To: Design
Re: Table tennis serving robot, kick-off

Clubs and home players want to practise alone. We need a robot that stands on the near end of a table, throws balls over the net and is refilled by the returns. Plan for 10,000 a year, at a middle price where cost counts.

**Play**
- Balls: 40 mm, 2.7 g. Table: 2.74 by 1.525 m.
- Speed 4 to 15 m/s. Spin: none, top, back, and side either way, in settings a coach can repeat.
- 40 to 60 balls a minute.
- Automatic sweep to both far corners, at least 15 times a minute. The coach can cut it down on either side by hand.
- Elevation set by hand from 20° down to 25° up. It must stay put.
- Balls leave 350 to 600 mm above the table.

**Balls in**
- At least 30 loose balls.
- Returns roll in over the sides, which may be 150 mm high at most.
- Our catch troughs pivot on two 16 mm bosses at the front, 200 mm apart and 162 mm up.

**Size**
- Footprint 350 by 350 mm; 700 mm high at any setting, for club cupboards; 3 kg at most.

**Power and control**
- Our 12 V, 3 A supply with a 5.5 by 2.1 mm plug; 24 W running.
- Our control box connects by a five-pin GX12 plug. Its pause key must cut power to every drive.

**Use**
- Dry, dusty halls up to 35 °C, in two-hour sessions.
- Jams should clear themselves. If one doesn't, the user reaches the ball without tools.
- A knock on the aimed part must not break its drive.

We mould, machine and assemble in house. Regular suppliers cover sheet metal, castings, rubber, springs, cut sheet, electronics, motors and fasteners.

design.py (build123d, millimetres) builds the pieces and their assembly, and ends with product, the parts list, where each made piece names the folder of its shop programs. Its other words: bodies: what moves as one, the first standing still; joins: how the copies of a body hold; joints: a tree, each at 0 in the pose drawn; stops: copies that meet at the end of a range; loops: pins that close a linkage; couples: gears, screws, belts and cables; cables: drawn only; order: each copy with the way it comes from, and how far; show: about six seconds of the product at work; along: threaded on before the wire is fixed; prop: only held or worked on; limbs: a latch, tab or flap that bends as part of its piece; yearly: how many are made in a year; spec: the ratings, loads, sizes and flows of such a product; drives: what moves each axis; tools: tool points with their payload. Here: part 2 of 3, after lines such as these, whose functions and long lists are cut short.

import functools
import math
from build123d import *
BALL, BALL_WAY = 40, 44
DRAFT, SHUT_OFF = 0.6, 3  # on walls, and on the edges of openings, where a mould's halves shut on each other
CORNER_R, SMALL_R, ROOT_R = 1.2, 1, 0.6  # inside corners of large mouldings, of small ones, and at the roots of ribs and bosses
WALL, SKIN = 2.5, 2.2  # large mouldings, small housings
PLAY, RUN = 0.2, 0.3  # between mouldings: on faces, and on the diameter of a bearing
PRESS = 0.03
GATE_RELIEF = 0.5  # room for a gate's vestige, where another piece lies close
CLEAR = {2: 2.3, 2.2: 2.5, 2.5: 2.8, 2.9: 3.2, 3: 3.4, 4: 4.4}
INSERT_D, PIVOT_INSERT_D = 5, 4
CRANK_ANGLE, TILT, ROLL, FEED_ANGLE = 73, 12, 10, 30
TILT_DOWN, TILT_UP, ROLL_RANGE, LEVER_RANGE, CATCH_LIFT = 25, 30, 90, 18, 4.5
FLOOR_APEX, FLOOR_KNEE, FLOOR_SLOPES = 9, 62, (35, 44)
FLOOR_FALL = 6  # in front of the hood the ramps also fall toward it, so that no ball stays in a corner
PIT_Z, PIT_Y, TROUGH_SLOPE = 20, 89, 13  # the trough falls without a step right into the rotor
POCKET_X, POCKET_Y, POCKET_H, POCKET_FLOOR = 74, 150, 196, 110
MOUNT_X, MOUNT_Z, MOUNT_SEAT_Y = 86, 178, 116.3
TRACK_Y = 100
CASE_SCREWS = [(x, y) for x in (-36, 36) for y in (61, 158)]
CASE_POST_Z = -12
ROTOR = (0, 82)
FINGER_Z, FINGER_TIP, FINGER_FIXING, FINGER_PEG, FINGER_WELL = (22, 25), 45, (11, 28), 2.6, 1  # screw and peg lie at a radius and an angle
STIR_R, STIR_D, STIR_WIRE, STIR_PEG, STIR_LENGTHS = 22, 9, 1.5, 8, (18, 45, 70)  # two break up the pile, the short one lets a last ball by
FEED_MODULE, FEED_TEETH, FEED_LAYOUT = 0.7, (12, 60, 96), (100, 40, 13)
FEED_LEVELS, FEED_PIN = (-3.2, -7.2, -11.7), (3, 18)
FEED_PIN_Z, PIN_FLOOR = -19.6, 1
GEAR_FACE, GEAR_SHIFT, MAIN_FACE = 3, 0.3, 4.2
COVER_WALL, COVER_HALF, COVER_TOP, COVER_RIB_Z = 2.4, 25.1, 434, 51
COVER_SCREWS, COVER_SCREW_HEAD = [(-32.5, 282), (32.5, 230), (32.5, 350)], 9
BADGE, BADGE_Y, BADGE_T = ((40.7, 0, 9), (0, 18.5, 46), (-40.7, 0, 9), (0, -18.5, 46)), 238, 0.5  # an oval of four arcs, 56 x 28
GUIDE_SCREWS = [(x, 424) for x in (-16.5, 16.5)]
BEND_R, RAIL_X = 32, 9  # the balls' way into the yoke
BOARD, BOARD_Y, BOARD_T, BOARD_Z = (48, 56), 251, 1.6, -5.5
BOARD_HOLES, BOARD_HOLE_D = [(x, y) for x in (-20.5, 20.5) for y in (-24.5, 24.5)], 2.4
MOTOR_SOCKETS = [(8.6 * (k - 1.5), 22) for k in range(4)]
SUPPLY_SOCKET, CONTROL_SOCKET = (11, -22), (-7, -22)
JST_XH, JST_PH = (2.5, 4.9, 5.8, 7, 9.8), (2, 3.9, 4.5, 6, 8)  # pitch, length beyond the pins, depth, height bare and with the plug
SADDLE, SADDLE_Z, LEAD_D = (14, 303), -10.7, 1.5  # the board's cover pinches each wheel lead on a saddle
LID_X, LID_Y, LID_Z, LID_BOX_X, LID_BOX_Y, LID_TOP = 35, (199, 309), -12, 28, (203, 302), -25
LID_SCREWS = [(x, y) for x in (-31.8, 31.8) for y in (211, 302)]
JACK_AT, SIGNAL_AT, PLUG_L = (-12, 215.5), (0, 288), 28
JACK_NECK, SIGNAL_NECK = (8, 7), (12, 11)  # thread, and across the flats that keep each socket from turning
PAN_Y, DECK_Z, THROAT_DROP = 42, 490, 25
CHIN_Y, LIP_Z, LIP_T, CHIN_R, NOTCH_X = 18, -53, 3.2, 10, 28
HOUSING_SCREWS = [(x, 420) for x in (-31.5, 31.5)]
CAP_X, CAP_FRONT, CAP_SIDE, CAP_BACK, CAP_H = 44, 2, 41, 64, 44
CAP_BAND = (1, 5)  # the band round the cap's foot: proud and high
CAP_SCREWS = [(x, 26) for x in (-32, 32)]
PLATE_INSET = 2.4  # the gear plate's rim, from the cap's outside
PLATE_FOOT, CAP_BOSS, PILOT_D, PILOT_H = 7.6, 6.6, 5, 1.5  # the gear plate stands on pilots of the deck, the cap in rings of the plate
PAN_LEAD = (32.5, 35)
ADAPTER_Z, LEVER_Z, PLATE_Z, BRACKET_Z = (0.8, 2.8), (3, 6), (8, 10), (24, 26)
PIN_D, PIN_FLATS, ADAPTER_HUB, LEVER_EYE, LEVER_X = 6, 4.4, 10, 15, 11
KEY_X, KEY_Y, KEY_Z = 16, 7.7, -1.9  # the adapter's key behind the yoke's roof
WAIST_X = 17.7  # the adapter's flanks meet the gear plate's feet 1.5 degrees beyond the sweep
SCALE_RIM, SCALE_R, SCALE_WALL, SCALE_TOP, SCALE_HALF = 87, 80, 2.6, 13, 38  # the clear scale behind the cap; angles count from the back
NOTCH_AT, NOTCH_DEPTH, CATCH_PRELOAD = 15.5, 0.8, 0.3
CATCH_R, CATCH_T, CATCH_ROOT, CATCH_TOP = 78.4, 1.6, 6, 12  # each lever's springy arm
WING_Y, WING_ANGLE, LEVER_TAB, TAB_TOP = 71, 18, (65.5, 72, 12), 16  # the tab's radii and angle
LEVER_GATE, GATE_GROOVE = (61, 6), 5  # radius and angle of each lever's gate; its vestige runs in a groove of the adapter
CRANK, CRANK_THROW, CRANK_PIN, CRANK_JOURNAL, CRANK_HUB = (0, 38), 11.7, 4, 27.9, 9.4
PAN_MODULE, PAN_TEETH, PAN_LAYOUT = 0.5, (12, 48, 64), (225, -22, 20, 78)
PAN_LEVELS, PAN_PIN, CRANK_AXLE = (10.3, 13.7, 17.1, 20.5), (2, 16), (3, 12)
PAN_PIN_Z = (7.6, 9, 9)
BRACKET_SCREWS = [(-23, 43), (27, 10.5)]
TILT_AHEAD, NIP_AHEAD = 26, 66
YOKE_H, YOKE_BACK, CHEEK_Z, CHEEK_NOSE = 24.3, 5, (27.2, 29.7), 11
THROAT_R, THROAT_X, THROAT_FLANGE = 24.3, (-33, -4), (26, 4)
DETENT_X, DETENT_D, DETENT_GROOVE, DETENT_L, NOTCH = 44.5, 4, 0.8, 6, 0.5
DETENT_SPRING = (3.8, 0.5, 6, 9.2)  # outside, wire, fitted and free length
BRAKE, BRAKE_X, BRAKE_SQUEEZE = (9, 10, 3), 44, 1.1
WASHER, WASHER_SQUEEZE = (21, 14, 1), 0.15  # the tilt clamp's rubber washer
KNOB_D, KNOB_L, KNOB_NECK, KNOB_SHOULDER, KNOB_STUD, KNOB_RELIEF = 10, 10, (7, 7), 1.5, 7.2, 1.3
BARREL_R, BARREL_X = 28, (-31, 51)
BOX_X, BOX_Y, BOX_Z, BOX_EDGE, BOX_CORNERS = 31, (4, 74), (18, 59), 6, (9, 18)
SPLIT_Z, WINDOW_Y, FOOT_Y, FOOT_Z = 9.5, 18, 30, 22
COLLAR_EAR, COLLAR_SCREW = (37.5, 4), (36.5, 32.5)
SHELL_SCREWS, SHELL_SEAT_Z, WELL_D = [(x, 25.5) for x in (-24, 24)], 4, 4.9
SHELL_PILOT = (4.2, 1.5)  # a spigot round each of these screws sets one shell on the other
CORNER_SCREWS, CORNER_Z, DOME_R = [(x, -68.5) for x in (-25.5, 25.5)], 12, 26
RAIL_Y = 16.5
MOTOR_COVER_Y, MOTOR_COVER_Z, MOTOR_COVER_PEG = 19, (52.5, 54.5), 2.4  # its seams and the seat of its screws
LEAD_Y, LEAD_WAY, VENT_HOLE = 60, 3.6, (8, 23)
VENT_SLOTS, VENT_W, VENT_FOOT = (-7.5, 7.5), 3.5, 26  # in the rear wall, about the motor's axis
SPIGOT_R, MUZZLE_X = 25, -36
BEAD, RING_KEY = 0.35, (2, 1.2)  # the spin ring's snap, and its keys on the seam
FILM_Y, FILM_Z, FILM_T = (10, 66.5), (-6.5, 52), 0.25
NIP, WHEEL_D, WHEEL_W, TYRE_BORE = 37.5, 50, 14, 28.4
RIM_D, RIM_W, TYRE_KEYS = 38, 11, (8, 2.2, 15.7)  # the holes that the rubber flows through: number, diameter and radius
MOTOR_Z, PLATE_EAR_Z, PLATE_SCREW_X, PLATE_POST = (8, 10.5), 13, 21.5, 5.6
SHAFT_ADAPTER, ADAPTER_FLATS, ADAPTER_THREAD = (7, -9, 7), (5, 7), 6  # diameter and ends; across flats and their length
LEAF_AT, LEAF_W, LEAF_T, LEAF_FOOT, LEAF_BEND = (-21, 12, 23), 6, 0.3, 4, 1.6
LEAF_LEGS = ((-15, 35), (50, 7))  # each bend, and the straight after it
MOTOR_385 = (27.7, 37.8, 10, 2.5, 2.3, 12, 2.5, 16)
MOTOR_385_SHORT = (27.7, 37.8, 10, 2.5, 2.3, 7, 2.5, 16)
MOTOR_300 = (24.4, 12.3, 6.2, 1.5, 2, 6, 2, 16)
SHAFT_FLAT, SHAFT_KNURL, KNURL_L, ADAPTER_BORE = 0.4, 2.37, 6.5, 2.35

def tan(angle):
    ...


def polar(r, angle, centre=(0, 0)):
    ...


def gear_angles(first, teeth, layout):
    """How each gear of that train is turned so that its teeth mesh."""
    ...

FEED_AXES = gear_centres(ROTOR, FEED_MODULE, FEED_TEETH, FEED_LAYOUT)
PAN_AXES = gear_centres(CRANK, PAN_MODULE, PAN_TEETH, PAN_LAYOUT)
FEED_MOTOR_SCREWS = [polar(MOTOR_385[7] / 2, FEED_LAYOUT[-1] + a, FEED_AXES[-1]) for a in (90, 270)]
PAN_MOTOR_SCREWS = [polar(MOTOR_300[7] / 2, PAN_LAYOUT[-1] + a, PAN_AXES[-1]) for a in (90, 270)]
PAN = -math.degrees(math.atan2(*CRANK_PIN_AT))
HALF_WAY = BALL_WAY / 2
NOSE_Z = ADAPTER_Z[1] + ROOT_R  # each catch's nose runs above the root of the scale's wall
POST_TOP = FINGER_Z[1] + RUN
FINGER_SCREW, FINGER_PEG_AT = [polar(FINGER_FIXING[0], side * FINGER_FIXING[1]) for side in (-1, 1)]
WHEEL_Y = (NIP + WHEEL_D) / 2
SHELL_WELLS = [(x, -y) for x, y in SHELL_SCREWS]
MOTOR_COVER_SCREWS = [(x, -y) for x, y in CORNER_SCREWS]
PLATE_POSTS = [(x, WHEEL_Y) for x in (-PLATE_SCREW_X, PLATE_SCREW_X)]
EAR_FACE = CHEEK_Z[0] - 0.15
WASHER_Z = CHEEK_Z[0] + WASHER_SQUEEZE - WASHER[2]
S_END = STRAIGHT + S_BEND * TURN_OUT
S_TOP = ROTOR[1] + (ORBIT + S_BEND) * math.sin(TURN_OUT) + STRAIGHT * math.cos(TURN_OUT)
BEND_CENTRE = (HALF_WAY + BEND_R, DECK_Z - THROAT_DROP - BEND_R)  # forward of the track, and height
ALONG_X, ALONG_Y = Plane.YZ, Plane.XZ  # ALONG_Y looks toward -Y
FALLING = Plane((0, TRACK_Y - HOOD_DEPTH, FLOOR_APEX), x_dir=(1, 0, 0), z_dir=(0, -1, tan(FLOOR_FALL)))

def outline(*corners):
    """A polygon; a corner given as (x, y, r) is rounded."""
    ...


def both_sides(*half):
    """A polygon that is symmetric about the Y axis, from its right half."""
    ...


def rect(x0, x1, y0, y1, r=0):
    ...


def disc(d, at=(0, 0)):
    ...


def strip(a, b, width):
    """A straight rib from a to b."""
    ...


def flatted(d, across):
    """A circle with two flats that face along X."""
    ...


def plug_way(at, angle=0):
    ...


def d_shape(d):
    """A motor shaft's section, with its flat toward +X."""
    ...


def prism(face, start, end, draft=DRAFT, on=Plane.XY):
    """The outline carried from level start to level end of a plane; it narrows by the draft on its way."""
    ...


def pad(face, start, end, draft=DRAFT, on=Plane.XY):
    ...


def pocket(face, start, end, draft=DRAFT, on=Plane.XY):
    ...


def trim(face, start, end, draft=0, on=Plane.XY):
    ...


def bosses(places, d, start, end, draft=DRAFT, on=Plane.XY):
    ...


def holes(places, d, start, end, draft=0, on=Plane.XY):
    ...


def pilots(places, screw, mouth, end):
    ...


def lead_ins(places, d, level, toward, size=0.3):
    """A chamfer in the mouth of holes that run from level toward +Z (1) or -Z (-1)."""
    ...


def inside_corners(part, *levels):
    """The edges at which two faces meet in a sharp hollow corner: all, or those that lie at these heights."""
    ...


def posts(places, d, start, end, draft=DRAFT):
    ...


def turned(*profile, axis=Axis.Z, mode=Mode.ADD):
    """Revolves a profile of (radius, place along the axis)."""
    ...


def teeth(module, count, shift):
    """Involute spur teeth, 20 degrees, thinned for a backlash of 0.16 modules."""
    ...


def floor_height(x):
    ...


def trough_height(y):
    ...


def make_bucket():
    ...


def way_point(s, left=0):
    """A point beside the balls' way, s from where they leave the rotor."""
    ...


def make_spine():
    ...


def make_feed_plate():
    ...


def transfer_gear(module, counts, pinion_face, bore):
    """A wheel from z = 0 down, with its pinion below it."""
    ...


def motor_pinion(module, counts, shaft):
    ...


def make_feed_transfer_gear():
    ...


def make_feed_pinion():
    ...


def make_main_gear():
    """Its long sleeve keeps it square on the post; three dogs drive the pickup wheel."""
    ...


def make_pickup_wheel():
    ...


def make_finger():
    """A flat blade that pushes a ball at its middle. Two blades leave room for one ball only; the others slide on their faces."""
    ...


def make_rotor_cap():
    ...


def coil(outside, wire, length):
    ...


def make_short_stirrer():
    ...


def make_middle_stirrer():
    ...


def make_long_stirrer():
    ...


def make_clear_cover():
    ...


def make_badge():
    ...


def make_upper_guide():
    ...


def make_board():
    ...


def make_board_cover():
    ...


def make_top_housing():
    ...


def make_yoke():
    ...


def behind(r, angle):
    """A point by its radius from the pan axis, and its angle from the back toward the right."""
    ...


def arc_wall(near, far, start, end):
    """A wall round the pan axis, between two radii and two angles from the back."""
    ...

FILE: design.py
def catch_nose(tip, angle, height):
    """A V with flanks of 45 degrees that points away from the pan axis."""
    return both_sides((0, tip, 0.3), (height, tip - height)).moved(Rot(0, 0, -angle))


def lever_nose(side):
    return catch_nose(SCALE_R + NOTCH_DEPTH + CATCH_PRELOAD + 0.1, side * NOTCH_AT, 2.6)


def make_lever_adapter():
    low, high = ADAPTER_Z
    end = WING_ANGLE + LEVER_RANGE + 0.03
    notches = [side * (NOTCH_AT + LEVER_RANGE * k / 2) for side in (-1, 1) for k in range(3)]
    flank = [(LEVER_EYE / 2, 0), (WAIST_X, 4), (WAIST_X, 37), (15.5, 41), (16, 49), behind(64, SCALE_HALF), behind(SCALE_RIM, SCALE_HALF)]
    with BuildPart() as part:
        with BuildSketch(mode=Mode.PRIVATE) as plate:
            with BuildLine():
                Polyline(*[(-x, y) for x, y in flank])
                ThreePointArc((-LEVER_EYE / 2, 0), (0, -LEVER_EYE / 2), (LEVER_EYE / 2, 0))
                Polyline(*flank)
                ThreePointArc(behind(SCALE_RIM, SCALE_HALF), (0, SCALE_RIM), behind(SCALE_RIM, -SCALE_HALF))
            make_face()
        pad(plate.face(), low, high, 0)
        # the scale's wall has three notches for each lever; a post between the levers and a wall at each end stop them
        pad(arc_wall(SCALE_R, SCALE_R + SCALE_WALL, 0.4 - SCALE_HALF, SCALE_HALF - 0.4), high, SCALE_TOP)
        fillet(inside_corners(part).filter_by(GeomType.CIRCLE), ROOT_R)
        for side in (-1, 1):
            pad(arc_wall(LEVER_TAB[0] + 1.5, SCALE_R + 1, side * end, side * (SCALE_HALF - 0.4)), high, SCALE_TOP)
        bosses([(0, WING_Y)], CRANK_PIN + PLAY, high, CATCH_TOP)
        r, reach = LEVER_GATE[0], LEVER_GATE[1] + LEVER_RANGE + 3
        pocket(arc_wall(r - GATE_GROOVE / 2, r + GATE_GROOVE / 2, -reach, reach), high, high - GATE_RELIEF, 60)
        for angle in notches:
            pocket(catch_nose(SCALE_R + NOTCH_DEPTH + 0.1, angle, 1.5), high, SCALE_TOP, -DRAFT)
            pocket(strip(behind(SCALE_R + SCALE_WALL + 1, angle), behind(SCALE_RIM - 1, angle), 0.6), high, high - 0.3, 0)
        bosses([behind(64, side * 4) for side in (-1, 1)], 3, low, PLAY, 0)  # skids on the deck
        bosses([(0, 0)], ADAPTER_HUB + 0.1, high, PLATE_Z[1] + 1)
        chamfer(part.edges().filter_by_position(Axis.Z, PLATE_Z[1] + 0.9, PLATE_Z[1] + 1.1), 0.5)
        back = YOKE_BACK + 0.1  # the key, not the pin's flats, takes a knock on the head
        pad(both_sides((0, back), (KEY_X, back - KEY_X * tan(DRAFT)), (KEY_X, KEY_Y)), low, KEY_Z, 0)
        pocket(flatted(PIN_D - PRESS, PIN_FLATS - PRESS), low, PLATE_Z[1] + 1, 0)
        pocket(flatted(PIN_D + PLAY, PIN_FLATS + PLAY), PLATE_Z[1] + 1, LEVER_Z[0])
    return part.part


def range_lever(side):
    """The right lever's eye lies over the left one's. The catch is drawn into its notch by its preload; it holds about 0.7 N m,
    and so slips before a knock on the head can strip the gears."""
    low, high = LEVER_Z
    middle, slot = (low + high) / 2, CRANK_PIN / 2 + 0.1
    start, end, angle = LEVER_TAB
    near, far = CATCH_R - CATCH_T / 2, CATCH_R + CATCH_T / 2
    handed = lambda *corners: outline(*[(side * c[0], *c[1:]) for c in corners])
    with BuildPart() as part:
        pad(handed((slot, 21), (PLAY, 14), (PLAY, 2), (LEVER_EYE / 2, 0), (LEVER_X, 4), (LEVER_X, 57, 4), behind(start, WING_ANGLE),
                   (WING_Y * tan(WING_ANGLE), WING_Y), (CATCH_ROOT, WING_Y), (CATCH_ROOT, far - 0.2), (slot, far)), low, high, 0)
        pocket(rect(-LEVER_EYE, LEVER_EYE, -LEVER_EYE, LEVER_EYE / 2 + 0.5), *((low, middle + 0.1) if side > 0 else (middle - 0.1, high)), 0)
        bosses([(0, 0)], LEVER_EYE, *((middle + 0.1, high) if side > 0 else (low, middle - 0.1)), 0)
        holes([(0, 0)], ADAPTER_HUB + RUN + 0.1, low, high)
        pad(strip(behind(start, side * angle), behind(end, side * angle), 2.4), high, TAB_TOP)
        pad(handed((slot, WING_Y - 3), (CATCH_ROOT, WING_Y - 3), (CATCH_ROOT, far - 0.2), (slot, far)), high, CATCH_TOP)
        pad(arc_wall(near, far, side * 3, side * (NOTCH_AT + 2.1)), low, CATCH_TOP)
        pad(lever_nose(side), NOSE_Z, CATCH_TOP)
    return part.part


def make_left_lever():
    return range_lever(-1)


def make_right_lever():
    return range_lever(1)


def cap_outline(inset):
    x, front = CAP_X - inset, CAP_FRONT + inset
    with BuildSketch() as sketch:
        with BuildLine():
            Polyline((-x, CAP_SIDE - 0.55 * inset), (-x, front), (x, front), (x, CAP_SIDE - 0.55 * inset))
            ThreePointArc((x, CAP_SIDE - 0.55 * inset), (0, CAP_BACK - inset), (-x, CAP_SIDE - 0.55 * inset))
        make_face()
        fillet(sketch.vertices(), max(3 - inset, 1.6))
    return sketch.face()


def make_gear_plate():
    low, high = PLATE_Z
    with BuildPart() as part:
        pad(cap_outline(PLATE_INSET), low, high, 0)
        trim(rect(-CAP_X, CAP_X, 0, CAP_BACK - PLATE_INSET - GATE_RELIEF), low, high)  # a flat for the gate
        pad(both_sides((8, 8), (8, -7.5, 7.4)), low, high, 0)
        for end in (LEVER_Z[1] + PLAY, high + 3):
            bosses([(0, 0)], LEVER_EYE - 1, low, end)
        holes([(0, 0)], ADAPTER_HUB + RUN, LEVER_Z[1], high + 1.4, DRAFT)
        lead_ins([(0, 0)], ADAPTER_HUB + RUN, LEVER_Z[1] + PLAY, 1)
        holes([CRANK], CRANK_JOURNAL + RUN, low, high)
        lead_ins([CRANK], CRANK_JOURNAL + RUN, high, -1)
        bosses(CAP_SCREWS, PLATE_FOOT, low, 0)
        holes(CAP_SCREWS, PILOT_D + 0.1, 0, PILOT_H + PLAY, 5)
        holes(CAP_SCREWS, CLEAR[2.9] + PLAY, 0, high, DRAFT)
        seat = CAP_BOSS + 0.1 - 2 * (CAP_H - 2 - high) * tan(DRAFT)
        bosses(CAP_SCREWS, seat + 2.6, high, high + 2, 0)
        holes(CAP_SCREWS, seat, high, high + 2, -10)
        bosses(PAN_AXES[1:2], 4.6, low, PAN_PIN_Z[0] - PIN_FLOOR, 0)
        for axis, level, seat in zip(PAN_AXES[1:], PAN_LEVELS, PAN_PIN_Z):
            bosses([axis], 4.2, high, level - 0.1)
            holes([axis], PAN_PIN[0] - PRESS, seat, level)
            lead_ins([axis], PAN_PIN[0] - PRESS, level - 0.1, -1)
        bosses([polar(2.3, 0, PAN_AXES[-1])], 3, high, BRACKET_Z[1] - MOTOR_300[5] - PLAY)  # keeps the pinion on its shaft
        bosses(BRACKET_SCREWS, 4.8, high, BRACKET_Z[0])
        pilots(BRACKET_SCREWS, 2.2, BRACKET_Z[0], BRACKET_Z[0] - 10)
        pocket(plug_way(PAN_LEAD, 90), low, high, 0)
    return part.part


def make_motor_bracket():
    low, high = BRACKET_Z
    motor = PAN_AXES[-1]
    with BuildPart() as part:
        pad(outline((-27, 47.5, 3), (-24, 20, 3), (0, 12, 3), (30.5, 6, 3), (28, 24, 3), (29, 52, 8)), low, high, 0)
        for axis, level, seat in zip(PAN_AXES[1:], PAN_LEVELS[1:], PAN_PIN_Z):
            tip = level + GEAR_FACE + PLAY
            bosses([axis], 4.8, low, tip)
            holes([axis], PAN_PIN[0] + 0.25, tip, seat + PAN_PIN[1] + PLAY, DRAFT)
            lead_ins([axis], PAN_PIN[0] + 0.25, tip, 1, 0.5)
        bosses([CRANK], 6.4, low, PAN_LEVELS[3])
        holes([CRANK], CRANK_AXLE[0] - PRESS, high - PIN_FLOOR, PAN_LEVELS[3])
        lead_ins([CRANK], CRANK_AXLE[0] - PRESS, PAN_LEVELS[3], 1)
        holes([motor], MOTOR_300[2] + PLAY, low, high)
        holes(PAN_MOTOR_SCREWS, CLEAR[2], low, high)
        holes(BRACKET_SCREWS, CLEAR[2.2], low, high)
    return part.part


def make_pan_transfer_gear():
    return transfer_gear(PAN_MODULE, PAN_TEETH, PAN_LEVELS[1] - PAN_LEVELS[0], PAN_PIN[0])


def make_pan_pinion():
    return motor_pinion(PAN_MODULE, PAN_TEETH, MOTOR_300[4])


def make_crank_gear():
    low = PAN_LEVELS[0]
    with BuildPart() as part:
        pad(teeth(PAN_MODULE, PAN_TEETH[2], -GEAR_SHIFT), low, low + GEAR_FACE, 0)
        bosses([(0, 0)], CRANK_HUB, low + GEAR_FACE, PAN_LEVELS[3] - PLAY)  # its gate lies outside the bracket's boss
        holes([(0, 0)], CRANK_AXLE[0] + 0.15, PAN_LEVELS[3], BRACKET_Z[1] - PIN_FLOOR - CRANK_AXLE[1] - PLAY)
        lead_ins([(0, 0)], CRANK_AXLE[0] + 0.15, PAN_LEVELS[3] - PLAY, -1, 0.5)
        bosses([(0, 0)], CRANK_JOURNAL, low, PLATE_Z[0] + PLAY, 0)  # runs in the gear plate, close to the pin's load
        holes([(0, 0)], CRANK_JOURNAL - 3.6, low, PLATE_Z[0])
        bosses([(CRANK_THROW, 0)], CRANK_PIN + 0.1, low, LEVER_Z[0] + PLAY)
        chamfer(part.faces().sort_by(Axis.Z)[0].edges(), 0.6)
    return part.part


def cap_rooms():
    """The inside of the cap, and the gaps in its rim for the levers, the adapter and the yoke's bearing."""
    wide = CAP_X + 6
    riser = lambda at, way, low, high: ((at + way * (high - low) * tan(SHUT_OFF), low), (at, high))
    steps = outline(*riser(CAP_SIDE - 13.8, -1, -1, LEVER_Z[0] + 0.4), *riser(CAP_SIDE - 0.8, -1, LEVER_Z[0] + 0.4, PLATE_Z[0]),
                    (CAP_BACK + 6, PLATE_Z[0]), (CAP_BACK + 6, -1))
    front = both_sides(*riser(32.8, 1, -1, 4.5), *riser(15.3, 1, 4.5, PLATE_Z[1] + 0.2), *riser(7.5, 1, PLATE_Z[1] + 0.2, PLATE_Z[1] + 3.3))
    return [prism(cap_outline(2), 0, CAP_H - 2), prism(steps, -wide, wide, 0, ALONG_X), prism(front, 6 - CAP_FRONT, -CAP_FRONT - 3, 0, ALONG_Y)]


def make_pan_cap():
    with BuildPart() as part:
        pad(cap_outline(0), 0, CAP_H)
        fillet(part.faces().sort_by(Axis.Z)[-1].edges(), 1.2)
        pad(cap_outline(-CAP_BAND[0]), 0, CAP_BAND[1])
        for room in cap_rooms():
            add(room, mode=Mode.SUBTRACT)
        fillet(inside_corners(part, CAP_H - 2), SMALL_R)
        posts(CAP_SCREWS, CAP_BOSS, CAP_H - 2, PLATE_Z[1])
        pilots(CAP_SCREWS, 2.9, PLATE_Z[1], PLATE_Z[1] + 22)
    return part.part


# ---------------------------------------------------------------- throat and head

def throat_bore():
    return prism(disc(BALL_WAY + 0.2), THROAT_X[0] - 1, CHEEK_NOSE + 1, DRAFT, ALONG_X)


def make_throat():
    front, back = THROAT_X
    flange, width = THROAT_FLANGE
    groove, floor = DETENT_X - NIP_AHEAD, THROAT_R - DETENT_GROOVE
    with BuildPart() as track:  # the detent's groove; its ends stop the roll
        turned((floor, groove - 2.2), (THROAT_R + 1, groove - 2.4), (THROAT_R + 1, groove + 2.4), (floor, groove + 2.2), axis=Axis.X)
        trim(rect(front, back, 0, 2 * THROAT_R), -2 * THROAT_R, 2 * THROAT_R)
        for k in (-1, 0, 1):
            bosses([(groove, 0)], DETENT_D - 1.1, floor - NOTCH, floor + 0.1, -45, ALONG_Y.rotated((180 + 45 * k, 0, 0)))
        for side in (-1, 1):
            bosses([(groove, RUN / 2)], DETENT_D + RUN, side * (floor - NOTCH), side * (THROAT_R + 0.5), 0)
    with BuildPart() as part:
        turned((0, front), (flange - 0.4, front), (flange, front + 0.4), (flange, front + width - 0.4), (flange - 0.3, front + width - 0.1),
               (THROAT_R, front + width), (THROAT_R, back), (0, back), axis=Axis.X)
        trim(both_sides((flange + 1, front - 1), (flange + 1, back - (flange + 1) * tan(DRAFT)), (0, back)), -flange - 1, flange + 1, on=Plane.ZX)
        for side, face, ear in ((-1, EAR_FACE, 8), (1, WASHER_Z, WASHER[0] / 2)):
            pad(outline((-13, -ear), (ear, -ear, ear - 0.5), (ear, ear, ear - 0.5), (-13, ear)), side * 19, side * face)
        bosses([(0, 0)], WASHER[1] - PLAY, WASHER_Z, EAR_FACE, 0)  # centres the washer, and limits its squeeze to 30%
        flat = GATE_RELIEF - flange  # for the gate
        pocket(outline((flat, 0), (flat + 9 * tan(DRAFT), 9), (flat - 2, 9), (flat - 2, -9), (flat + 9 * tan(DRAFT), -9)), front, front + width, 0, ALONG_X)
        add(throat_bore(), mode=Mode.SUBTRACT)
        add(track.part, mode=Mode.SUBTRACT)
        for side in (-1, 1):
            holes([(0, 0)], INSERT_D if side > 0 else PIVOT_INSERT_D, side * EAR_FACE, side * 20, DRAFT)
    return part.part


def make_friction_washer():
    outside, bore, thickness = WASHER
    with BuildPart() as part:
        bosses([(0, 0)], outside, 0, thickness, 0)
        holes([(0, 0)], bore, 0, thickness)
    return part.part


def make_tilt_knob():
    neck, length = KNOB_NECK
    r, top = KNOB_D / 2, length + KNOB_L
    with BuildPart() as part:
        turned((0, -KNOB_STUD), (1.5, -KNOB_STUD), (2, 0.5 - KNOB_STUD), (2, -KNOB_RELIEF), (1.5, -KNOB_RELIEF), (1.5, 0), (r, 0), (r, KNOB_SHOULDER),
               (neck / 2, KNOB_SHOULDER), (neck / 2, length), (r - 0.5, length), (r, length + 0.5), (r, top - 1), (r - 1, top), (0, top))
    return part.part


def head_box(side, inset):
    """A wheel housing's share of one shell: the deep motor side above (1), the shallow wheel side below (-1)."""
    near, far = BOX_Y[0] + inset, BOX_Y[1] - inset
    height = BOX_Z[side > 0] - inset
    with BuildPart() as box:
        pad(rect(inset - BOX_X, BOX_X - inset, *sorted((side * near, side * far))), 0, height)
        corners = lambda: box.edges().filter_by(Axis.X).group_by(Axis.Z)[-1].sort_by(lambda e: abs(e.center().Y))
        fillet(corners()[-1], BOX_CORNERS[0] - inset)
        if side > 0:
            fillet(corners()[0], BOX_CORNERS[1] - inset)
        ends = box.faces().sort_by(Axis.X)
        rims = [e for f in (ends[0], ends[-1]) for e in f.edges() if e.center().Z > 0.1 and (side > 0 or abs(e.center().Y) > near + 1)]
        fillet(rims, BOX_EDGE - inset)
    return box.part


def shell_room():
    """The inside of a shell: barrel, collar, muzzle and both housings."""
    inner, seat, (flange, width) = BARREL_R - SKIN, THROAT_R + 0.15, THROAT_FLANGE
    groove = THROAT_X[0] + NIP_AHEAD - PLAY
    front, back = MUZZLE_X - 2, BARREL_X[1] + 3
    with BuildPart() as room:
        turned((0, front), (HALF_WAY, front), (HALF_WAY, SKIN - BOX_X - 0.3), (inner, SKIN - BOX_X), (inner, BOX_X - 1.1), (HALF_WAY + 0.2, BOX_X - 0.8),
               (HALF_WAY + 0.2, groove - 0.2), (flange + PLAY, groove, ROOT_R), (flange + PLAY, groove + width + 0.3, ROOT_R),
               (seat, groove + width + 0.4), (seat, back), (0, back), axis=Axis.X)
        trim(rect(front + 0.5, back - 0.5, -99, 99), 0, BARREL_R, SHUT_OFF)
        add([head_box(side, SKIN) for side in (-1, 1)])
    return room.part


def window_outline(gap):
    """What the side plate takes of the shallow housing."""
    inner, step = BOX_X - 3 - gap, -BARREL_R - 2.5 - gap
    return both_sides((BOX_X + 2, -BOX_Y[1] - 2), (BOX_X + 2, step), (inner, step), (inner, -WINDOW_Y - gap))


def wheel_window():
    top = BARREL_R + 2
    return prism(window_outline(0), SPLIT_Z, top, -SHUT_OFF)


def motor_cover_outline(gap):
    """What the motor cover takes of the deep housing."""
    return rect(-BOX_X - 2, BOX_X + 2, MOTOR_COVER_Y + gap, BOX_Y[1] + 2)

def motor_window():
    """The motor's end lies open under its cover; vents and the lead's notch are slots in the rim."""
    split, top = MOTOR_COVER_Z[0], BOX_Z[1] + 1
    slot = lambda y, width, foot: prism(rect(BOX_X - SKIN - 1.5, BOX_X + 1, y - width / 2, y + width / 2), foot, split + 0.5, -SHUT_OFF)
    return [prism(motor_cover_outline(0), split, top, -SHUT_OFF), slot(LEAD_Y, LEAD_WAY, split - LEAD_WAY), *[slot(WHEEL_Y + y, VENT_W, VENT_FOOT) for y in VENT_SLOTS]]


def ring_keyways():
    front, floor = BARREL_X[0], SPIGOT_R - RING_KEY[1] - PLAY
    return [prism(rect(front - 4, front - 0.2, *sorted((side * floor, side * BARREL_R))), 0, (RING_KEY[0] + PLAY) / 2, SHUT_OFF) for side in (-1, 1)]


def corner_block(x, y, margin):
    """The corner of a housing round a screw."""
    out = lambda v, far: sorted((v - math.copysign(margin, v), math.copysign(far, v)))
    return rect(*out(x, BOX_X + 2 * margin), *out(y, BOX_Y[1] + 2 * margin), margin)


def make_head_shell():
    front, back = BARREL_X
    reach, thick = COLLAR_EAR
    screw_x, screw_y = COLLAR_SCREW
    leaf_x, leaf_y, leaf_z = LEAF_AT
    roof, split = BOX_Z[1] - SKIN, MOTOR_COVER_Z[0]
    with BuildPart() as inside:  # rails for the ball, and posts for the screws
        length = BOX_X - 0.5
        for y, top in ((-RAIL_Y, BARREL_R), (0, BARREL_R), (RAIL_Y, roof + 1)):
            pad(rect(-length, length, y - 1, y + 1), top, math.sqrt(HALF_WAY ** 2 - max(abs(y) - 0.8, 0) ** 2))
        bosses(SHELL_SCREWS, 5.6, roof + 1, 0)
        for x, y in SHELL_SCREWS:
            pad(strip((x, y), (math.copysign(BOX_X, x), y), 3), roof + 1, 0.5)
        bosses(SHELL_WELLS, WELL_D + 2.4, SPLIT_Z, 0)
        for x, y in SHELL_WELLS:
            pad(strip((x, y), (math.copysign(BOX_X, x), y), 4), BOX_Z[0], 0)
        for x, y in CORNER_SCREWS:
            pad(corner_block(x, y, 2.6), SPLIT_Z, 0)
            pad(corner_block(x, -y, 2.6), split, split - 8)
        # the motor's posts are webbed to the walls, and a rib backs its can against the squeeze on the ball
        can = MOTOR_385[0] / 2
        bosses(PLATE_POSTS, PLATE_POST, split, PLATE_EAR_Z)
        for side in (-1, 1):
            pad(strip((side * can, WHEEL_Y), (side * BOX_X, WHEEL_Y), 2.4), split, PLATE_EAR_Z + 2.5)
        pad(strip((0, RAIL_Y), (0, WHEEL_Y - can + 0.1), 2), roof + 1, VENT_FOOT)
        pad(outline((leaf_x - 2.8, RAIL_Y), (leaf_x - 2.8, leaf_y - 2.8, 2.6), (leaf_x + 2.8, leaf_y - 2.8, 2.6), (leaf_x + 2.8, RAIL_Y)), roof + 1, leaf_z)
        add(shell_room(), mode=Mode.INTERSECT)
    with BuildPart() as part:
        groove = SPIGOT_R - BEAD - 0.05
        turned((0, front - 3), (SPIGOT_R - 0.4, front - 3), (SPIGOT_R, front - 2.3), (SPIGOT_R, front - 1.6), (groove, front - 1), (groove, front - 0.1),
               (BARREL_R, front), (BARREL_R, back - 1.5), (BARREL_R - 1.5, back - 0.1), (0, back + 0.4), axis=Axis.X)
        trim(rect(-99, 99, -99, 99), 0, 99)
        add(ring_keyways(), mode=Mode.SUBTRACT)
        add([head_box(side, 0) for side in (-1, 1)])
        for side in (-1, 1):
            pad(outline((BOX_X - 1, side * 20), (back - 2, side * 20), (back - 2, side * reach, 3), (BOX_X - 1, side * reach)), 0, thick)
        bosses([COLLAR_SCREW], 5.2, thick, thick + 3, 0)
        add(shell_room(), mode=Mode.SUBTRACT)
        add(inside.part)
        add([wheel_window(), *motor_window()], mode=Mode.SUBTRACT)
        within = lambda e: e.length > 20 and abs(e.center().X) < BOX_X - 2 and e.center().Y > -RAIL_Y and abs(e.center().Y - BOX_Y[0]) > 1
        fillet(inside_corners(part).filter_by(within), ROOT_R)  # along the rails, posts and webs
        for side in (-1, 1):  # pockets for the detent
            holes([(DETENT_X, 0)], DETENT_D + PLAY, side * HALF_WAY, side * (THROAT_R - DETENT_GROOVE + DETENT_L + DETENT_SPRING[2]), on=ALONG_Y)
        pocket(rect(BRAKE_X - BRAKE[0] / 2 - 0.1, BRAKE_X + BRAKE[0] / 2 + 0.1, -BRAKE[1] / 2 - 0.1, BRAKE[1] / 2 + 0.1), HALF_WAY,
               THROAT_R + BRAKE[2] - BRAKE_SQUEEZE, 0)
        pilots([COLLAR_SCREW], 2.2, 0, thick + 3)
        holes([(screw_x, -screw_y)], CLEAR[2.2], 0, thick)
        bosses(SHELL_SCREWS, SHELL_PILOT[0], 0, -SHELL_PILOT[1], 10)
        pilots(SHELL_SCREWS, 2.2, -SHELL_PILOT[1], 10)
        holes(SHELL_WELLS, SHELL_PILOT[0] + 0.06, 0, SHELL_PILOT[1] + PLAY, 10)
        holes(SHELL_WELLS, WELL_D, SPLIT_Z, SHELL_SEAT_Z, DRAFT)
        holes(SHELL_WELLS, CLEAR[2.2], SHELL_SEAT_Z, 0)
        pilots(CORNER_SCREWS, 2.2, SPLIT_Z, 0)
        pilots(PLATE_POSTS, 2.2, PLATE_EAR_Z, PLATE_EAR_Z + 12)
        pilots(MOTOR_COVER_SCREWS, 2.2, split, split - 8)
        holes(PLATE_POSTS, MOTOR_COVER_PEG + PLAY, split, split - 8, DRAFT)
        pilots([(leaf_x, leaf_y)], 2.2, leaf_z, leaf_z + 12)
    return part.part


def motor_cover_room():
    with BuildPart() as room:
        add(head_box(1, SKIN))
        for x, y in MOTOR_COVER_SCREWS:
            pocket(corner_block(x, y, 4.4), MOTOR_COVER_Z[0] - 1, BOX_Z[1], -DRAFT)
    return room.part


def make_motor_cover():
    split, seat = MOTOR_COVER_Z
    with BuildPart() as part:
        add(head_box(1, 0))
        add(motor_cover_room(), mode=Mode.SUBTRACT)
        trim(motor_cover_outline(0.1), split, BOX_Z[1] + 1, DRAFT)
        for x, y in MOTOR_COVER_SCREWS:
            pocket(corner_block(x, y, 2.6), seat, BOX_Z[1] + 1, -DRAFT)
        bosses(PLATE_POSTS, MOTOR_COVER_PEG, BOX_Z[1] - SKIN + 0.1, split - 2.5)
        holes(MOTOR_COVER_SCREWS, CLEAR[2.2], seat, split)
        holes([VENT_HOLE], 4, BOX_Z[1] - SKIN - 1, BOX_Z[1])
    return part.part


def dome(inset):
    """The raised part of a side plate, which leaves its outer corners low."""
    x = BOX_X + 0.3 - inset
    return prism(both_sides((x, 0), (x, inset - BOX_Y[1] - 0.3, DOME_R - inset)), 0, BOX_Z[0] + 1)


def side_plate_room():
    with BuildPart() as room:
        add(head_box(-1, SKIN))
        add(dome(SKIN + 0.6), mode=Mode.INTERSECT)
        pad(rect(4 - BOX_X + 8, BOX_X - 12, 2 - FOOT_Y, -WINDOW_Y + 3), SPLIT_Z, FOOT_Z - 2)
    return room.part


def make_side_plate():
    with BuildPart() as corners:
        pad(rect(-2 * BOX_X, 2 * BOX_X, -2 * BOX_Y[1], 0), CORNER_Z, BOX_Z[0] + 1, 0)
        add(dome(0), mode=Mode.SUBTRACT)
    with BuildPart() as part:
        add(head_box(-1, 0))
        add(corners.part, mode=Mode.SUBTRACT)
        pad(rect(3.3 - BOX_X, BOX_X - 3.3, -FOOT_Y, -WINDOW_Y + 3, 2.5), BOX_Z[0] - 4, FOOT_Z)
        add(side_plate_room(), mode=Mode.SUBTRACT)
        trim(window_outline(0.1), SPLIT_Z, BARREL_R, DRAFT)
        holes(SHELL_WELLS, WELL_D - 1, FOOT_Z, SPLIT_Z, DRAFT)
        holes(CORNER_SCREWS, CLEAR[2.2], CORNER_Z, SPLIT_Z)
    return part.part


def make_motor_plate():
    """Cranked, so that the motor's bush stands close to the wheel; a socket on each ear takes the end of a post."""
    low, high = MOTOR_Z
    ears = [(x, 0) for x, _ in PLATE_POSTS]
    socket = PLATE_POST + 0.06 - 2 * (MOTOR_COVER_Z[0] - PLATE_EAR_Z) * tan(DRAFT)
    with BuildPart() as part:
        for side in (-1, 1):
            tip = side * (PLATE_SCREW_X + 4)
            pad(outline((side * 11.5, -11), (tip, -4, 2), (tip, 4, 2), (side * 11.5, 11)), high, PLATE_EAR_Z, 0)
        holes([(0, 0)], MOTOR_385[0] + 0.4, high, PLATE_EAR_Z)
        bosses([(0, 0)], MOTOR_385[0] + 6, high, low, 0)
        bosses(ears, socket + 2.6, PLATE_EAR_Z, PLATE_EAR_Z + 2, 0)
        holes(ears, socket, PLATE_EAR_Z, PLATE_EAR_Z + 2, -10)
        holes([(0, 0)], MOTOR_385[2] + 0.06, low, high)
        lead_ins([(0, 0)], MOTOR_385[2] + 0.06, high, -1)
        holes([(0, y) for y in (-MOTOR_385[7] / 2, MOTOR_385[7] / 2)], CLEAR[2.5], low, high)
        holes(ears, CLEAR[2.2], high, PLATE_EAR_Z)
    return part.part


def make_shaft_adapter():
    d, low, high = SHAFT_ADAPTER
    across, length = ADAPTER_FLATS
    bore = ADAPTER_BORE
    with BuildPart() as part:
        turned((1.5, low), (d / 2 - 0.3, low), (d / 2, low + 0.3), (d / 2, high - 0.3), (d / 2 - 0.3, high), (bore / 2 + 0.3, high), (bore / 2, high - 0.3),
               (bore / 2, low + ADAPTER_THREAD + 1), (1.25, low + ADAPTER_THREAD + 1), (1.25, low + ADAPTER_THREAD), (1.5, low + ADAPTER_THREAD))
        for side in (-1, 1):
            pocket(rect(*sorted((side * across / 2, side * d)), -d, d), low, low + length, 0)
    return part.part


def make_wheel_hub():
    d, low, _ = SHAFT_ADAPTER
    across, length = ADAPTER_FLATS
    half, r = RIM_W / 2, RIM_D / 2
    keys, key_d, key_r = TYRE_KEYS
    with BuildPart() as part:
        turned((0, low - 1.5), (5.4, low - 1.5), (5.6, -1), (r - 2, -1), (r - 1.8, -half), (r - 0.1, -half), (r, 0), (r - 0.1, half), (r - 1.8, half),
               (r - 2, 1), (5.6, 1), (5.4, 4), (0, 4))
        fillet(inside_corners(part), SMALL_R)
        pocket(flatted(d + 0.16, across + 0.18), low + length - PLAY, low)
        holes([(0, 0)], d + 0.26, 4, low + length - PLAY, DRAFT)
        lead_ins([(0, 0)], d + 0.26, 4, -1)
        holes([(0, 0)], CLEAR[3], low, low - 1.5)
        holes([polar(key_r, 360 * k / keys) for k in range(keys)], key_d, -1 - SMALL_R, 1 + SMALL_R)
    return part.part


def make_tyre():
    """Moulded round the hub's rim and through its web, so that it cannot fly off."""
    half, r = WHEEL_W / 2, TYRE_BORE / 2
    with BuildPart() as part:
        turned((r, 0), (r + 0.2, -half), (WHEEL_D / 2, -half, 1), (WHEEL_D / 2, half, 1), (r + 0.2, half))
        add(make_wheel_hub(), mode=Mode.SUBTRACT)
    return part.part


def make_spin_ring():
    """The bead has a ramp on each side: one leads it onto the muzzle, the other lets it strip off its core."""
    back, bore = BARREL_X[0] - 0.1, SPIGOT_R + 0.1
    with BuildPart() as part:
        length = back - MUZZLE_X
        turned((HALF_WAY, length - 0.4), (HALF_WAY + 0.4, length), (BARREL_R - 0.6, length), (BARREL_R - 0.06, length - 0.6), (BARREL_R, 0),
               (bore + 0.1, 0), (SPIGOT_R - BEAD, 0.65), (SPIGOT_R - BEAD, 0.9), (bore, 1.55), (bore, 2.9), (HALF_WAY, 2.9))
        for side in (-1, 1):
            pad(strip((0, side * (SPIGOT_R - RING_KEY[1])), (0, side * (bore + 0.3)), RING_KEY[0]), 0.3, 2.9, 0)
        for k in range(8):  # the spin scale
            pocket(strip(polar(HALF_WAY + 1.4, 45 * k), polar(BARREL_R - 1.6, 45 * k), 1), length, length - 0.3, 0)
    return part.part


def film_corners():
    """The face of a wheel housing, with a bite round the muzzle."""
    (left, right), (low, high), r = FILM_Z, FILM_Y, BARREL_R + 0.5
    start, end = math.degrees(math.acos(left / r)), math.degrees(math.asin(low / r))
    bite = polar(r / math.cos(math.radians(start - end) / 2), (start + end) / 2)
    return [polar(r, end), (right, low, 11), (right, high, 2), (left, high, 2), polar(r, start), (*bite, r - 0.5)]


def make_face_film():
    with BuildPart() as part:
        pad(outline(*film_corners()), 0, FILM_T, 0)
    return part.part


def make_detent_pin():
    """Its spigot keeps the spring from jumping out while the shells are open."""
    r, spigot = DETENT_D / 2, DETENT_SPRING[0] / 2 - DETENT_SPRING[1] - 0.05
    top = DETENT_L + DETENT_SPRING[2] - 1
    with BuildPart() as part:
        turned((0, 0), (r - 0.6, 0), (r, 0.6), (r, DETENT_L), (spigot, DETENT_L), (spigot - 0.1, top), (0, top))
    return part.part


def make_detent_spring():
    return coil(*DETENT_SPRING[:3])


def make_brake_pad():
    with BuildPart() as part:
        pad(rect(-BRAKE[0] / 2, BRAKE[0] / 2, -BRAKE[1] / 2, BRAKE[1] / 2, 0.5), 0, BRAKE[2], 0)
    return part.part


def make_throat_spring():
    """Its foot lies under z = 0; the arm points back into the balls' way, and holds the next ball 14 mm short of the tyres."""
    with BuildPart() as part:
        with BuildSketch(ALONG_Y):
            with BuildLine():
                ends = []
                for lift in (-LEAF_T / 2, LEAF_T / 2):
                    leg = foot = Line((-LEAF_FOOT, lift - LEAF_T / 2), (LEAF_FOOT, lift - LEAF_T / 2))
                    for angle, length in LEAF_LEGS:
                        bend = JernArc(leg @ 1, leg % 1, LEAF_BEND + LEAF_T / 2 - lift * math.copysign(1, angle), angle)
                        leg = Line(bend @ 1, bend @ 1 + (bend % 1) * length)
                    ends.append((foot @ 0, leg @ 1))
                for a, b in zip(*ends):
                    Line(a, b)
            make_face()
        extrude(amount=LEAF_W / 2, both=True)
        holes([(0, 0)], CLEAR[2.2], 0, -LEAF_T)
    return part.part


# ---------------------------------------------------------------- bought parts

@functools.cache
def pan_head_screw(d, length, tapping=True):
    head, height = (1.9 * d, 0.83 * d) if tapping else {2: (4, 1.6), 2.5: (5, 2.1), 3: (5.6, 2.4), 4: (8, 3.1)}[d]
    tip = [(0.1 * d, -length), (d / 2, 0.8 * d - length)] if tapping else [(0.38 * d, -length), (d / 2, 0.12 * d - length)]
    with BuildPart() as part:
        turned((0, -length), *tip, (d / 2, 0), (head / 2, 0), (head / 2, 0.55 * height), (0.32 * head, height), (0, height))
        for angle in (0, 90):
            pocket(strip(polar(0.24 * head, angle), polar(-0.24 * head, angle), 0.12 * head), height, 0.45 * height, 0)
    return part.part


def machine_screw(d, length):
    return pan_head_screw(d, length, False)


def thumb_screw(head, height, length):
    with BuildPart() as part:
        turned((0, -length), (1.5, -length), (2, 0.5 - length), (2, 0), (head / 2 - 0.4, 0), (head / 2, 0.4), (head / 2, height - 0.6),
               (head / 2 - 0.6, height), (0, height))
        holes([polar(head / 2 + 0.2, 20 * k) for k in range(18)], 1, 1.5, height)
    return part.part


def make_pivot_screw():
    """DIN 923 M3 x 3: the shoulder is the tilt axis's journal."""
    with BuildPart() as part:
        turned((0, -4.5), (1.1, -4.5), (1.5, -4.1), (1.5, 0), (2, 0), (2, 3), (3.5, 3), (3.5, 4.4), (3.1, 4.8), (0, 4.8))
        pocket(rect(-4, 4, -0.4, 0.4), 4.8, 3.9, 0)
    return part.part


def dowel(d, length):
    with BuildPart() as part:
        turned((0, 0), (0.4 * d, 0), (d / 2, 0.1 * d), (d / 2, length - 0.1 * d), (0.4 * d, length), (0, length))
    return part.part


def ring(outside, bore, start, end):
    with BuildPart() as part:
        bosses([(0, 0)], outside, start, end, 0)
        holes([(0, 0)], bore, start, end)
    return part.part


def motor_can(sizes):
    """The mounting face is at z = 0, the can above it, the tapped holes on the Y axis."""
    d, length, boss, boss_h, shaft, _, screw, spacing = sizes
    with BuildPart() as part:
        turned((0, -boss_h), (boss / 2, -boss_h), (boss / 2, 0), (d / 2, 0, 1), (d / 2, length, 0.5), (boss / 2, length), (boss / 2, length + 0.7 * boss_h),
               (0, length + 0.7 * boss_h))
        holes([(0, 0)], shaft + 0.05, -boss_h, length)
        holes([(0, y) for y in (-spacing / 2, spacing / 2)], screw, 0, 4)
        for x in (-0.36 * d, 0.36 * d):
            pad(rect(x - 0.25, x + 0.25, -1.2, 1.2), length, length + 2.5, 0)
    return part.part


def flatted_shaft(sizes):
    _, length, _, boss_h, shaft, out = sizes[:6]
    with BuildPart() as part:
        bosses([(0, 0)], shaft, -boss_h, length - 0.1, 0)
        pad(d_shape(shaft), -boss_h, -out, 0)
    return part.part


def knurled_shaft(sizes):
    """The knurl ends inside the adapter, clear of the greatest bending."""
    _, length, _, _, shaft, out = sizes[:6]
    with BuildPart() as part:
        turned((0, -out), (shaft / 2 - 0.2, -out), (SHAFT_KNURL / 2, 0.3 - out), (SHAFT_KNURL / 2, KNURL_L - out), (shaft / 2, KNURL_L + 0.1 - out),
               (shaft / 2, length - 0.1), (0, length - 0.1))
    return part.part


def wire_socket(poles, series=JST_XH):
    """A shrouded header with its keyed plug."""
    pitch, end, depth, shroud, height = series
    half = (pitch * (poles - 1) + end) / 2
    with BuildPart() as part:
        pad(rect(-half, half, -depth / 2, depth / 2), 0, shroud, 0)
        pad(rect(0.9 - half, half - 0.9, 0.9 - depth / 2, depth / 2 - 0.9), shroud, height, 0)
    return part.part


def neck_flats(d, across, length):
    for side in (-1, 1):
        pocket(rect(*sorted((side * across / 2, side * d)), -d, d), 0, -length, 0)


def make_supply_jack():
    with BuildPart() as part:
        turned((0, -13), (3.25, -13), (3.25, -8), (4, -8), (4, 0), (5, 0), (5, 2), (2.85, 2), (2.85, -7), (1, -7), (1, 1), (0, 1))
        neck_flats(*JACK_NECK, 8)
    return part.part


def make_signal_socket():
    """GX12, five pins, with the control cable's plug in it; drawn as one piece"""
    with BuildPart() as part:
        turned((0, -10), (4.5, -10), (4.5, -7), (6, -7), (6, 0), (7.5, 0), (7.5, 2), (6, 2), (6, 3), (7.3, 3), (7.3, 10), (5.5, 11), (5, 19), (0, 19))
        neck_flats(*SIGNAL_NECK, 7)
    return part.part


def make_cable_plug():
    """GX12, five pins, for the control box."""
    with BuildPart() as part:
        turned((0, 0), (4.5, 0), (4.5, 3), (7.3, 3), (7.3, 10), (5.5, 11), (5.5, PLUG_L - 7), (7.3, PLUG_L - 6), (7.3, PLUG_L - 2), (4, PLUG_L), (0, PLUG_L))
    return part.part


def panel_nut(across, thread, height):
    with BuildPart() as part:
        with BuildSketch():
            RegularPolygon(across / 2, 6, major_radius=False)
            Circle(thread / 2, mode=Mode.SUBTRACT)
        extrude(amount=height)
    return part.part


def make_cable_tie():
    """Drawn tight round a twin lead, and cut short."""
    with BuildPart() as part:
        bosses([(0, 0)], 2 * LEAD_D + 2.2, 0, 2.5, 0)
        pad(rect(-2.3, 2.3, -5.6, -2), -0.7, 2.5, 0)
        holes([(0, 0)], 2 * LEAD_D + 0.2, -0.7, 2.5)
    return part.part


def make_ball():
    with BuildPart() as part:
        Sphere(BALL / 2)
    return part.part


# ---------------------------------------------------------------- places

FLIP = Rot(0, 180, 0)
COLUMN = Plane((0, TRACK_Y, 0), x_dir=(1, 0, 0), z_dir=(0, -1, 0)).location
PICKUP = COLUMN * Pos(*ROTOR) * Rot(0, 0, FEED_ANGLE)
CIRCUIT = COLUMN * Pos(0, BOARD_Y, BOARD_Z) * FLIP
TOP = Pos(0, PAN_Y, DECK_Z)
SWEEP = TOP * Rot(0, 0, PAN)
YOKE = SWEEP * Pos(0, 0, -THROAT_DROP) * Plane.YZ.location
THROAT = YOKE * Pos(-TILT_AHEAD, 0) * Rot(0, 0, -TILT)
HEAD = THROAT * Pos(-NIP_AHEAD, 0) * Rot(-ROLL, 0, 0)
HALVES = [HEAD, HEAD * Rot(180, 0, 0)]
WHEELS = [half * Pos(0, WHEEL_Y) for half in HALVES]
DETENT = HEAD * Pos(DETENT_X, THROAT_R - DETENT_GROOVE) * Rot(-90, 0, 0)
FACE = Pos(-BOX_X, 0) * Rot(0, -90 + DRAFT, 0)
FEED_TRAIN = [COLUMN * Pos(*c, z) * Rot(0, 0, a)
              for c, z, a in zip(FEED_AXES, (0, FEED_LEVELS[1], FEED_LEVELS[0], FEED_LEVELS[0]), gear_angles(FEED_ANGLE, FEED_TEETH, FEED_LAYOUT))]
PAN_TRAIN = [TOP * Pos(*c, z) * Rot(0, 0, a) for c, z,
             a in zip(PAN_AXES, (0, *[PAN_LEVELS[k] + GEAR_FACE for k in (1, 2, 3, 3)]), gear_angles(CRANK_ANGLE, PAN_TEETH, PAN_LAYOUT))]
FEED_MOTOR = COLUMN * Pos(*FEED_AXES[-1]) * Rot(0, 0, FEED_LAYOUT[-1])
PAN_MOTOR = TOP * Pos(*PAN_AXES[-1], BRACKET_Z[1]) * Rot(0, 0, PAN_LAYOUT[-1])
STOWED_PLUG = Pos(44, 134, POCKET_FLOOR + 7.3) * Rot(0, -90, 0)
QUEUE = [COLUMN * Pos(*way_point(S_END + 149 - S_TOP + BALL * k), HALF_WAY) for k in range(8)]
BEND_BALL, NEXT_BALL, MUZZLE_BALL = 110, HEAD * Pos(NIP_AHEAD - BALL, -0.7, -2), HEAD * Pos(-24, -1.9)
PILE_X, PILE_ROWS = -124, (32, -17.5, -58)


def in_bend(angle):
    """The centre of a ball on its way from the column into the yoke."""
    forward, height = polar(BEND_R, angle, BEND_CENTRE)
    return Vector(0, height, forward)


def lying(x, y):
    """The centre of a ball that lies on the bucket's floor."""
    lift = [BALL / 2 / math.cos(math.radians(a)) for a in (*FLOOR_SLOPES, TROUGH_SLOPE)]
    planes = (FLOOR_APEX + abs(x) * tan(FLOOR_SLOPES[0]), floor_height(FLOOR_KNEE) + (abs(x) - FLOOR_KNEE) * tan(FLOOR_SLOPES[1]),
              trough_height(y))
    falling = (abs(x) * tan(FLOOR_SLOPES[0]) + lift[0]) / math.cos(math.radians(FLOOR_FALL)) + FLOOR_APEX + (FALLING.origin.Y - y) * tan(FLOOR_FALL)
    return Vector(x, y, max(falling, *[z + up for z, up in zip(planes, lift)]))


def pile():
    """One ball against the hood, two rows across the floor, and one on top of them."""
    rows = [[lying(PILE_X, y)] for y in PILE_ROWS]
    for row in rows[1:]:
        for step in range(-20 * PILE_X):
            spot = lying(PILE_X + step / 10, row[0].Y)
            if (spot - row[-1]).length > BALL:
                row.append(spot)
    nest = (rows[1][0] + rows[1][1] + rows[2][0] + rows[2][1]) / 4
    return [spot for row in rows for spot in row] + [nest + Vector(tan(FLOOR_SLOPES[1]), 0, 1).normalized() * BALL / math.sqrt(2)]


PILE = pile()


def at(place, x=0, y=0, z=0):
    return [round(v, 3) for v in (place * Pos(x, y, z)).position]


def toward(place, x=0, y=0, z=1):
    return [round(v, 5) for v in (place * Pos(x, y, z)).position - place.position]


if __name__ == "__main__":
    feed_gear, pan_gear, finger = make_feed_transfer_gear(), make_pan_transfer_gear(), make_finger()
    shell, side_plate, motor_cover, motor_plate, film = make_head_shell(), make_side_plate(), make_motor_cover(), make_motor_plate(), make_face_film()
    adapter, hub, tyre, brake, ball = make_shaft_adapter(), make_wheel_hub(), make_tyre(), make_brake_pad(), make_ball()
    long_insert = ring(INSERT_D, 4, -6, 0)
    wheel_motor, wheel_shaft = motor_can(MOTOR_385), knurled_shaft(MOTOR_385)
    column_screw, cover_screw, lead_socket = thumb_screw(14, 9, 16), thumb_screw(COVER_SCREW_HEAD, 8, 8), wire_socket(2)
    feed_pin, pan_pin = dowel(*FEED_PIN), dowel(*PAN_PIN)
    short_screw, small_screw, screw = pan_head_screw(2.2, 6.5), pan_head_screw(2.2, 9.5), pan_head_screw(2.9, 9.5)
    thirds = [PICKUP * Rot(0, 0, 120 * k) for k in range(3)]
    pegs = [third * Pos(STIR_R, 0, FINGER_Z[1]) for third in thirds]

    assembly = Compound(children=[
        Location() * make_bucket(),  # Bucket-1
        *[Pos(x, MOUNT_SEAT_Y, MOUNT_Z) * Rot(-90, 0, 0) * column_screw for x in (-MOUNT_X, MOUNT_X)],  # Column thumb screw
        COLUMN * make_spine(),  # Spine-1
        *[COLUMN * Pos(x, MOUNT_Z, -PLAY) * long_insert for x in (-MOUNT_X, MOUNT_X)],  # Insert
        *[COLUMN * Pos(*p) * long_insert for p in COVER_SCREWS],  # Insert
        *[COLUMN * Pos(*p, FEED_PIN_Z) * feed_pin for p in FEED_AXES[1:3]],  # Feed gear pin
        FEED_TRAIN[0] * make_main_gear(),  # Main gear-1
        *[place * feed_gear for place in FEED_TRAIN[1:3]],  # Feed transfer gear
        FEED_TRAIN[3] * make_feed_pinion(),  # Feed pinion-1
        COLUMN * make_feed_plate(),  # Feed plate-1
        FEED_MOTOR * motor_can(MOTOR_385_SHORT),  # Feed motor-1
        FEED_TRAIN[3] * Pos(0, 0, -FEED_LEVELS[0]) * flatted_shaft(MOTOR_385_SHORT),  # Feed motor shaft-1
        *[COLUMN * Pos(*p, -WALL) * FLIP * machine_screw(2.5, 5) for p in FEED_MOTOR_SCREWS],  # Motor screw
        *[COLUMN * Pos(*p, CASE_POST_Z - WALL) * FLIP * screw for p in CASE_SCREWS],  # Screw
        PICKUP * make_pickup_wheel(),  # Pickup wheel-1
        *[third * finger for third in thirds],  # Finger
        *[third * Pos(*FINGER_SCREW, FINGER_Z[1] - FINGER_WELL) * short_screw for third in thirds],  # Short screw
        pegs[0] * make_short_stirrer(),  # Short stirrer-1
        pegs[1] * make_middle_stirrer(),  # Middle stirrer-1
        pegs[2] * make_long_stirrer(),  # Long stirrer-1
        COLUMN * Pos(*ROTOR, POST_TOP) * make_rotor_cap(),  # Rotor cap-1
        COLUMN * Pos(*ROTOR, POST_TOP + 2) * screw,  # Screw-5
        COLUMN * make_upper_guide(),  # Upper guide-1
        *[COLUMN * Pos(*p) * screw for p in GUIDE_SCREWS],  # Screw
        COLUMN * make_clear_cover(),  # Clear cover-1
        COLUMN * Pos(0, BADGE_Y, COVER_RIB_Z) * make_badge(),  # Badge-1
        *[COLUMN * Pos(*p, COVER_WALL) * cover_screw for p in COVER_SCREWS],  # Cover thumb screw
        CIRCUIT * make_board(),  # Driver board-1
        CIRCUIT * Pos(*MOTOR_SOCKETS[0], BOARD_T) * wire_socket(2, JST_PH),  # Feed plug-1
        *[CIRCUIT * Pos(*p, BOARD_T) * lead_socket for p in MOTOR_SOCKETS[1:]],  # Lead plug
        CIRCUIT * Pos(*SUPPLY_SOCKET, BOARD_T) * wire_socket(3),  # Supply plug-1
        CIRCUIT * Pos(*CONTROL_SOCKET, BOARD_T) * wire_socket(5),  # Control plug-1
        *[CIRCUIT * Pos(*p, BOARD_T) * short_screw for p in BOARD_HOLES],  # Short screw
        COLUMN * make_board_cover(),  # Board cover-1
        *[COLUMN * Pos(*p, LID_Z - 2) * FLIP * small_screw for p in LID_SCREWS],  # Small screw
        COLUMN * Pos(*JACK_AT, LID_TOP) * FLIP * make_supply_jack(),  # Supply jack-1
        COLUMN * Pos(*JACK_AT, LID_TOP + 2) * panel_nut(13, 8, 4),  # Jack nut-1
        COLUMN * Pos(*SIGNAL_AT, LID_TOP) * FLIP * make_signal_socket(),  # Signal socket-1
        COLUMN * Pos(*SIGNAL_AT, LID_TOP + 2) * panel_nut(14, 12, 3),  # Socket nut-1
        STOWED_PLUG * make_cable_plug(),  # Cable plug-1
        TOP * make_top_housing(),  # Top housing-1
        *[COLUMN * Pos(*p, TRACK_Y - PAN_Y - CHIN_Y + 0.15) * screw for p in HOUSING_SCREWS],  # Screw
        YOKE * make_yoke(),  # Yoke-1
        SWEEP * make_lever_adapter(),  # Lever adapter-1
        SWEEP * make_left_lever(),  # Left lever-1
        SWEEP * make_right_lever(),  # Right lever-1
        TOP * make_gear_plate(),  # Gear plate-1
        *[TOP * Pos(*p, z) * pan_pin for p, z in zip(PAN_AXES[1:], PAN_PIN_Z)],  # Pan gear pin
        PAN_TRAIN[0] * make_crank_gear(),  # Crank gear-1
        *[place * pan_gear for place in PAN_TRAIN[1:4]],  # Pan transfer gear
        PAN_TRAIN[4] * make_pan_pinion(),  # Pan pinion-1
        TOP * make_motor_bracket(),  # Motor bracket-1
        TOP * Pos(*CRANK, BRACKET_Z[1] - PIN_FLOOR - CRANK_AXLE[1]) * dowel(*CRANK_AXLE),  # Crank axle-1
        PAN_MOTOR * motor_can(MOTOR_300),  # Pan motor-1
        PAN_TRAIN[4] * Pos(0, 0, BRACKET_Z[1] - PAN_LEVELS[3] - GEAR_FACE) * flatted_shaft(MOTOR_300),  # Pan motor shaft-1
        *[TOP * Pos(*p, BRACKET_Z[0]) * FLIP * machine_screw(2, 4) for p in PAN_MOTOR_SCREWS],  # Pan motor screw

        *[TOP * Pos(*p, BRACKET_Z[1]) * small_screw for p in BRACKET_SCREWS],  # Small screw
        TOP * make_pan_cap(),  # Pan cap-1
        *[TOP * Pos(*p, -SKIN) * FLIP * pan_head_screw(2.9, 19) for p in CAP_SCREWS],  # Cap screw
        THROAT * make_throat(),  # Throat-1
        THROAT * Pos(0, 0, EAR_FACE) * ring(INSERT_D, 4, -4, 0),  # Knob insert-1
        THROAT * FLIP * Pos(0, 0, EAR_FACE) * ring(PIVOT_INSERT_D, 3, -4, 0),  # Pivot insert-1
        THROAT * Pos(0, 0, WASHER_Z) * make_friction_washer(),  # Friction washer-1
        THROAT * Pos(0, 0, CHEEK_Z[1]) * make_tilt_knob(),  # Tilt knob-1
        THROAT * FLIP * Pos(0, 0, EAR_FACE) * make_pivot_screw(),  # Pivot screw-1
        *[half * shell for half in HALVES],  # Head shell
        *[half * side_plate for half in HALVES],  # Side plate
        *[half * motor_cover for half in HALVES],  # Motor cover
        *[half * FACE * film for half in HALVES],  # Face film
        HEAD * Pos(BARREL_X[0] - 0.1, 0) * Rot(0, -90, 0) * make_spin_ring(),  # Spin ring-1
        *[half * Pos(BRAKE_X, 0, THROAT_R - BRAKE_SQUEEZE) * brake for half in HALVES],  # Brake pad
        DETENT * make_detent_pin(),  # Detent pin-1
        DETENT * Pos(0, 0, DETENT_L) * make_detent_spring(),  # Detent spring-1
        HEAD * Pos(*LEAF_AT) * make_throat_spring(),  # Throat spring-1
        HEAD * Pos(*LEAF_AT) * Pos(0, 0, -LEAF_T) * FLIP * short_screw,  # Short screw-8
        *[wheel * motor_plate for wheel in WHEELS],  # Motor plate
        *[wheel * Pos(0, 0, MOTOR_Z[1]) * wheel_motor for wheel in WHEELS],  # Wheel motor
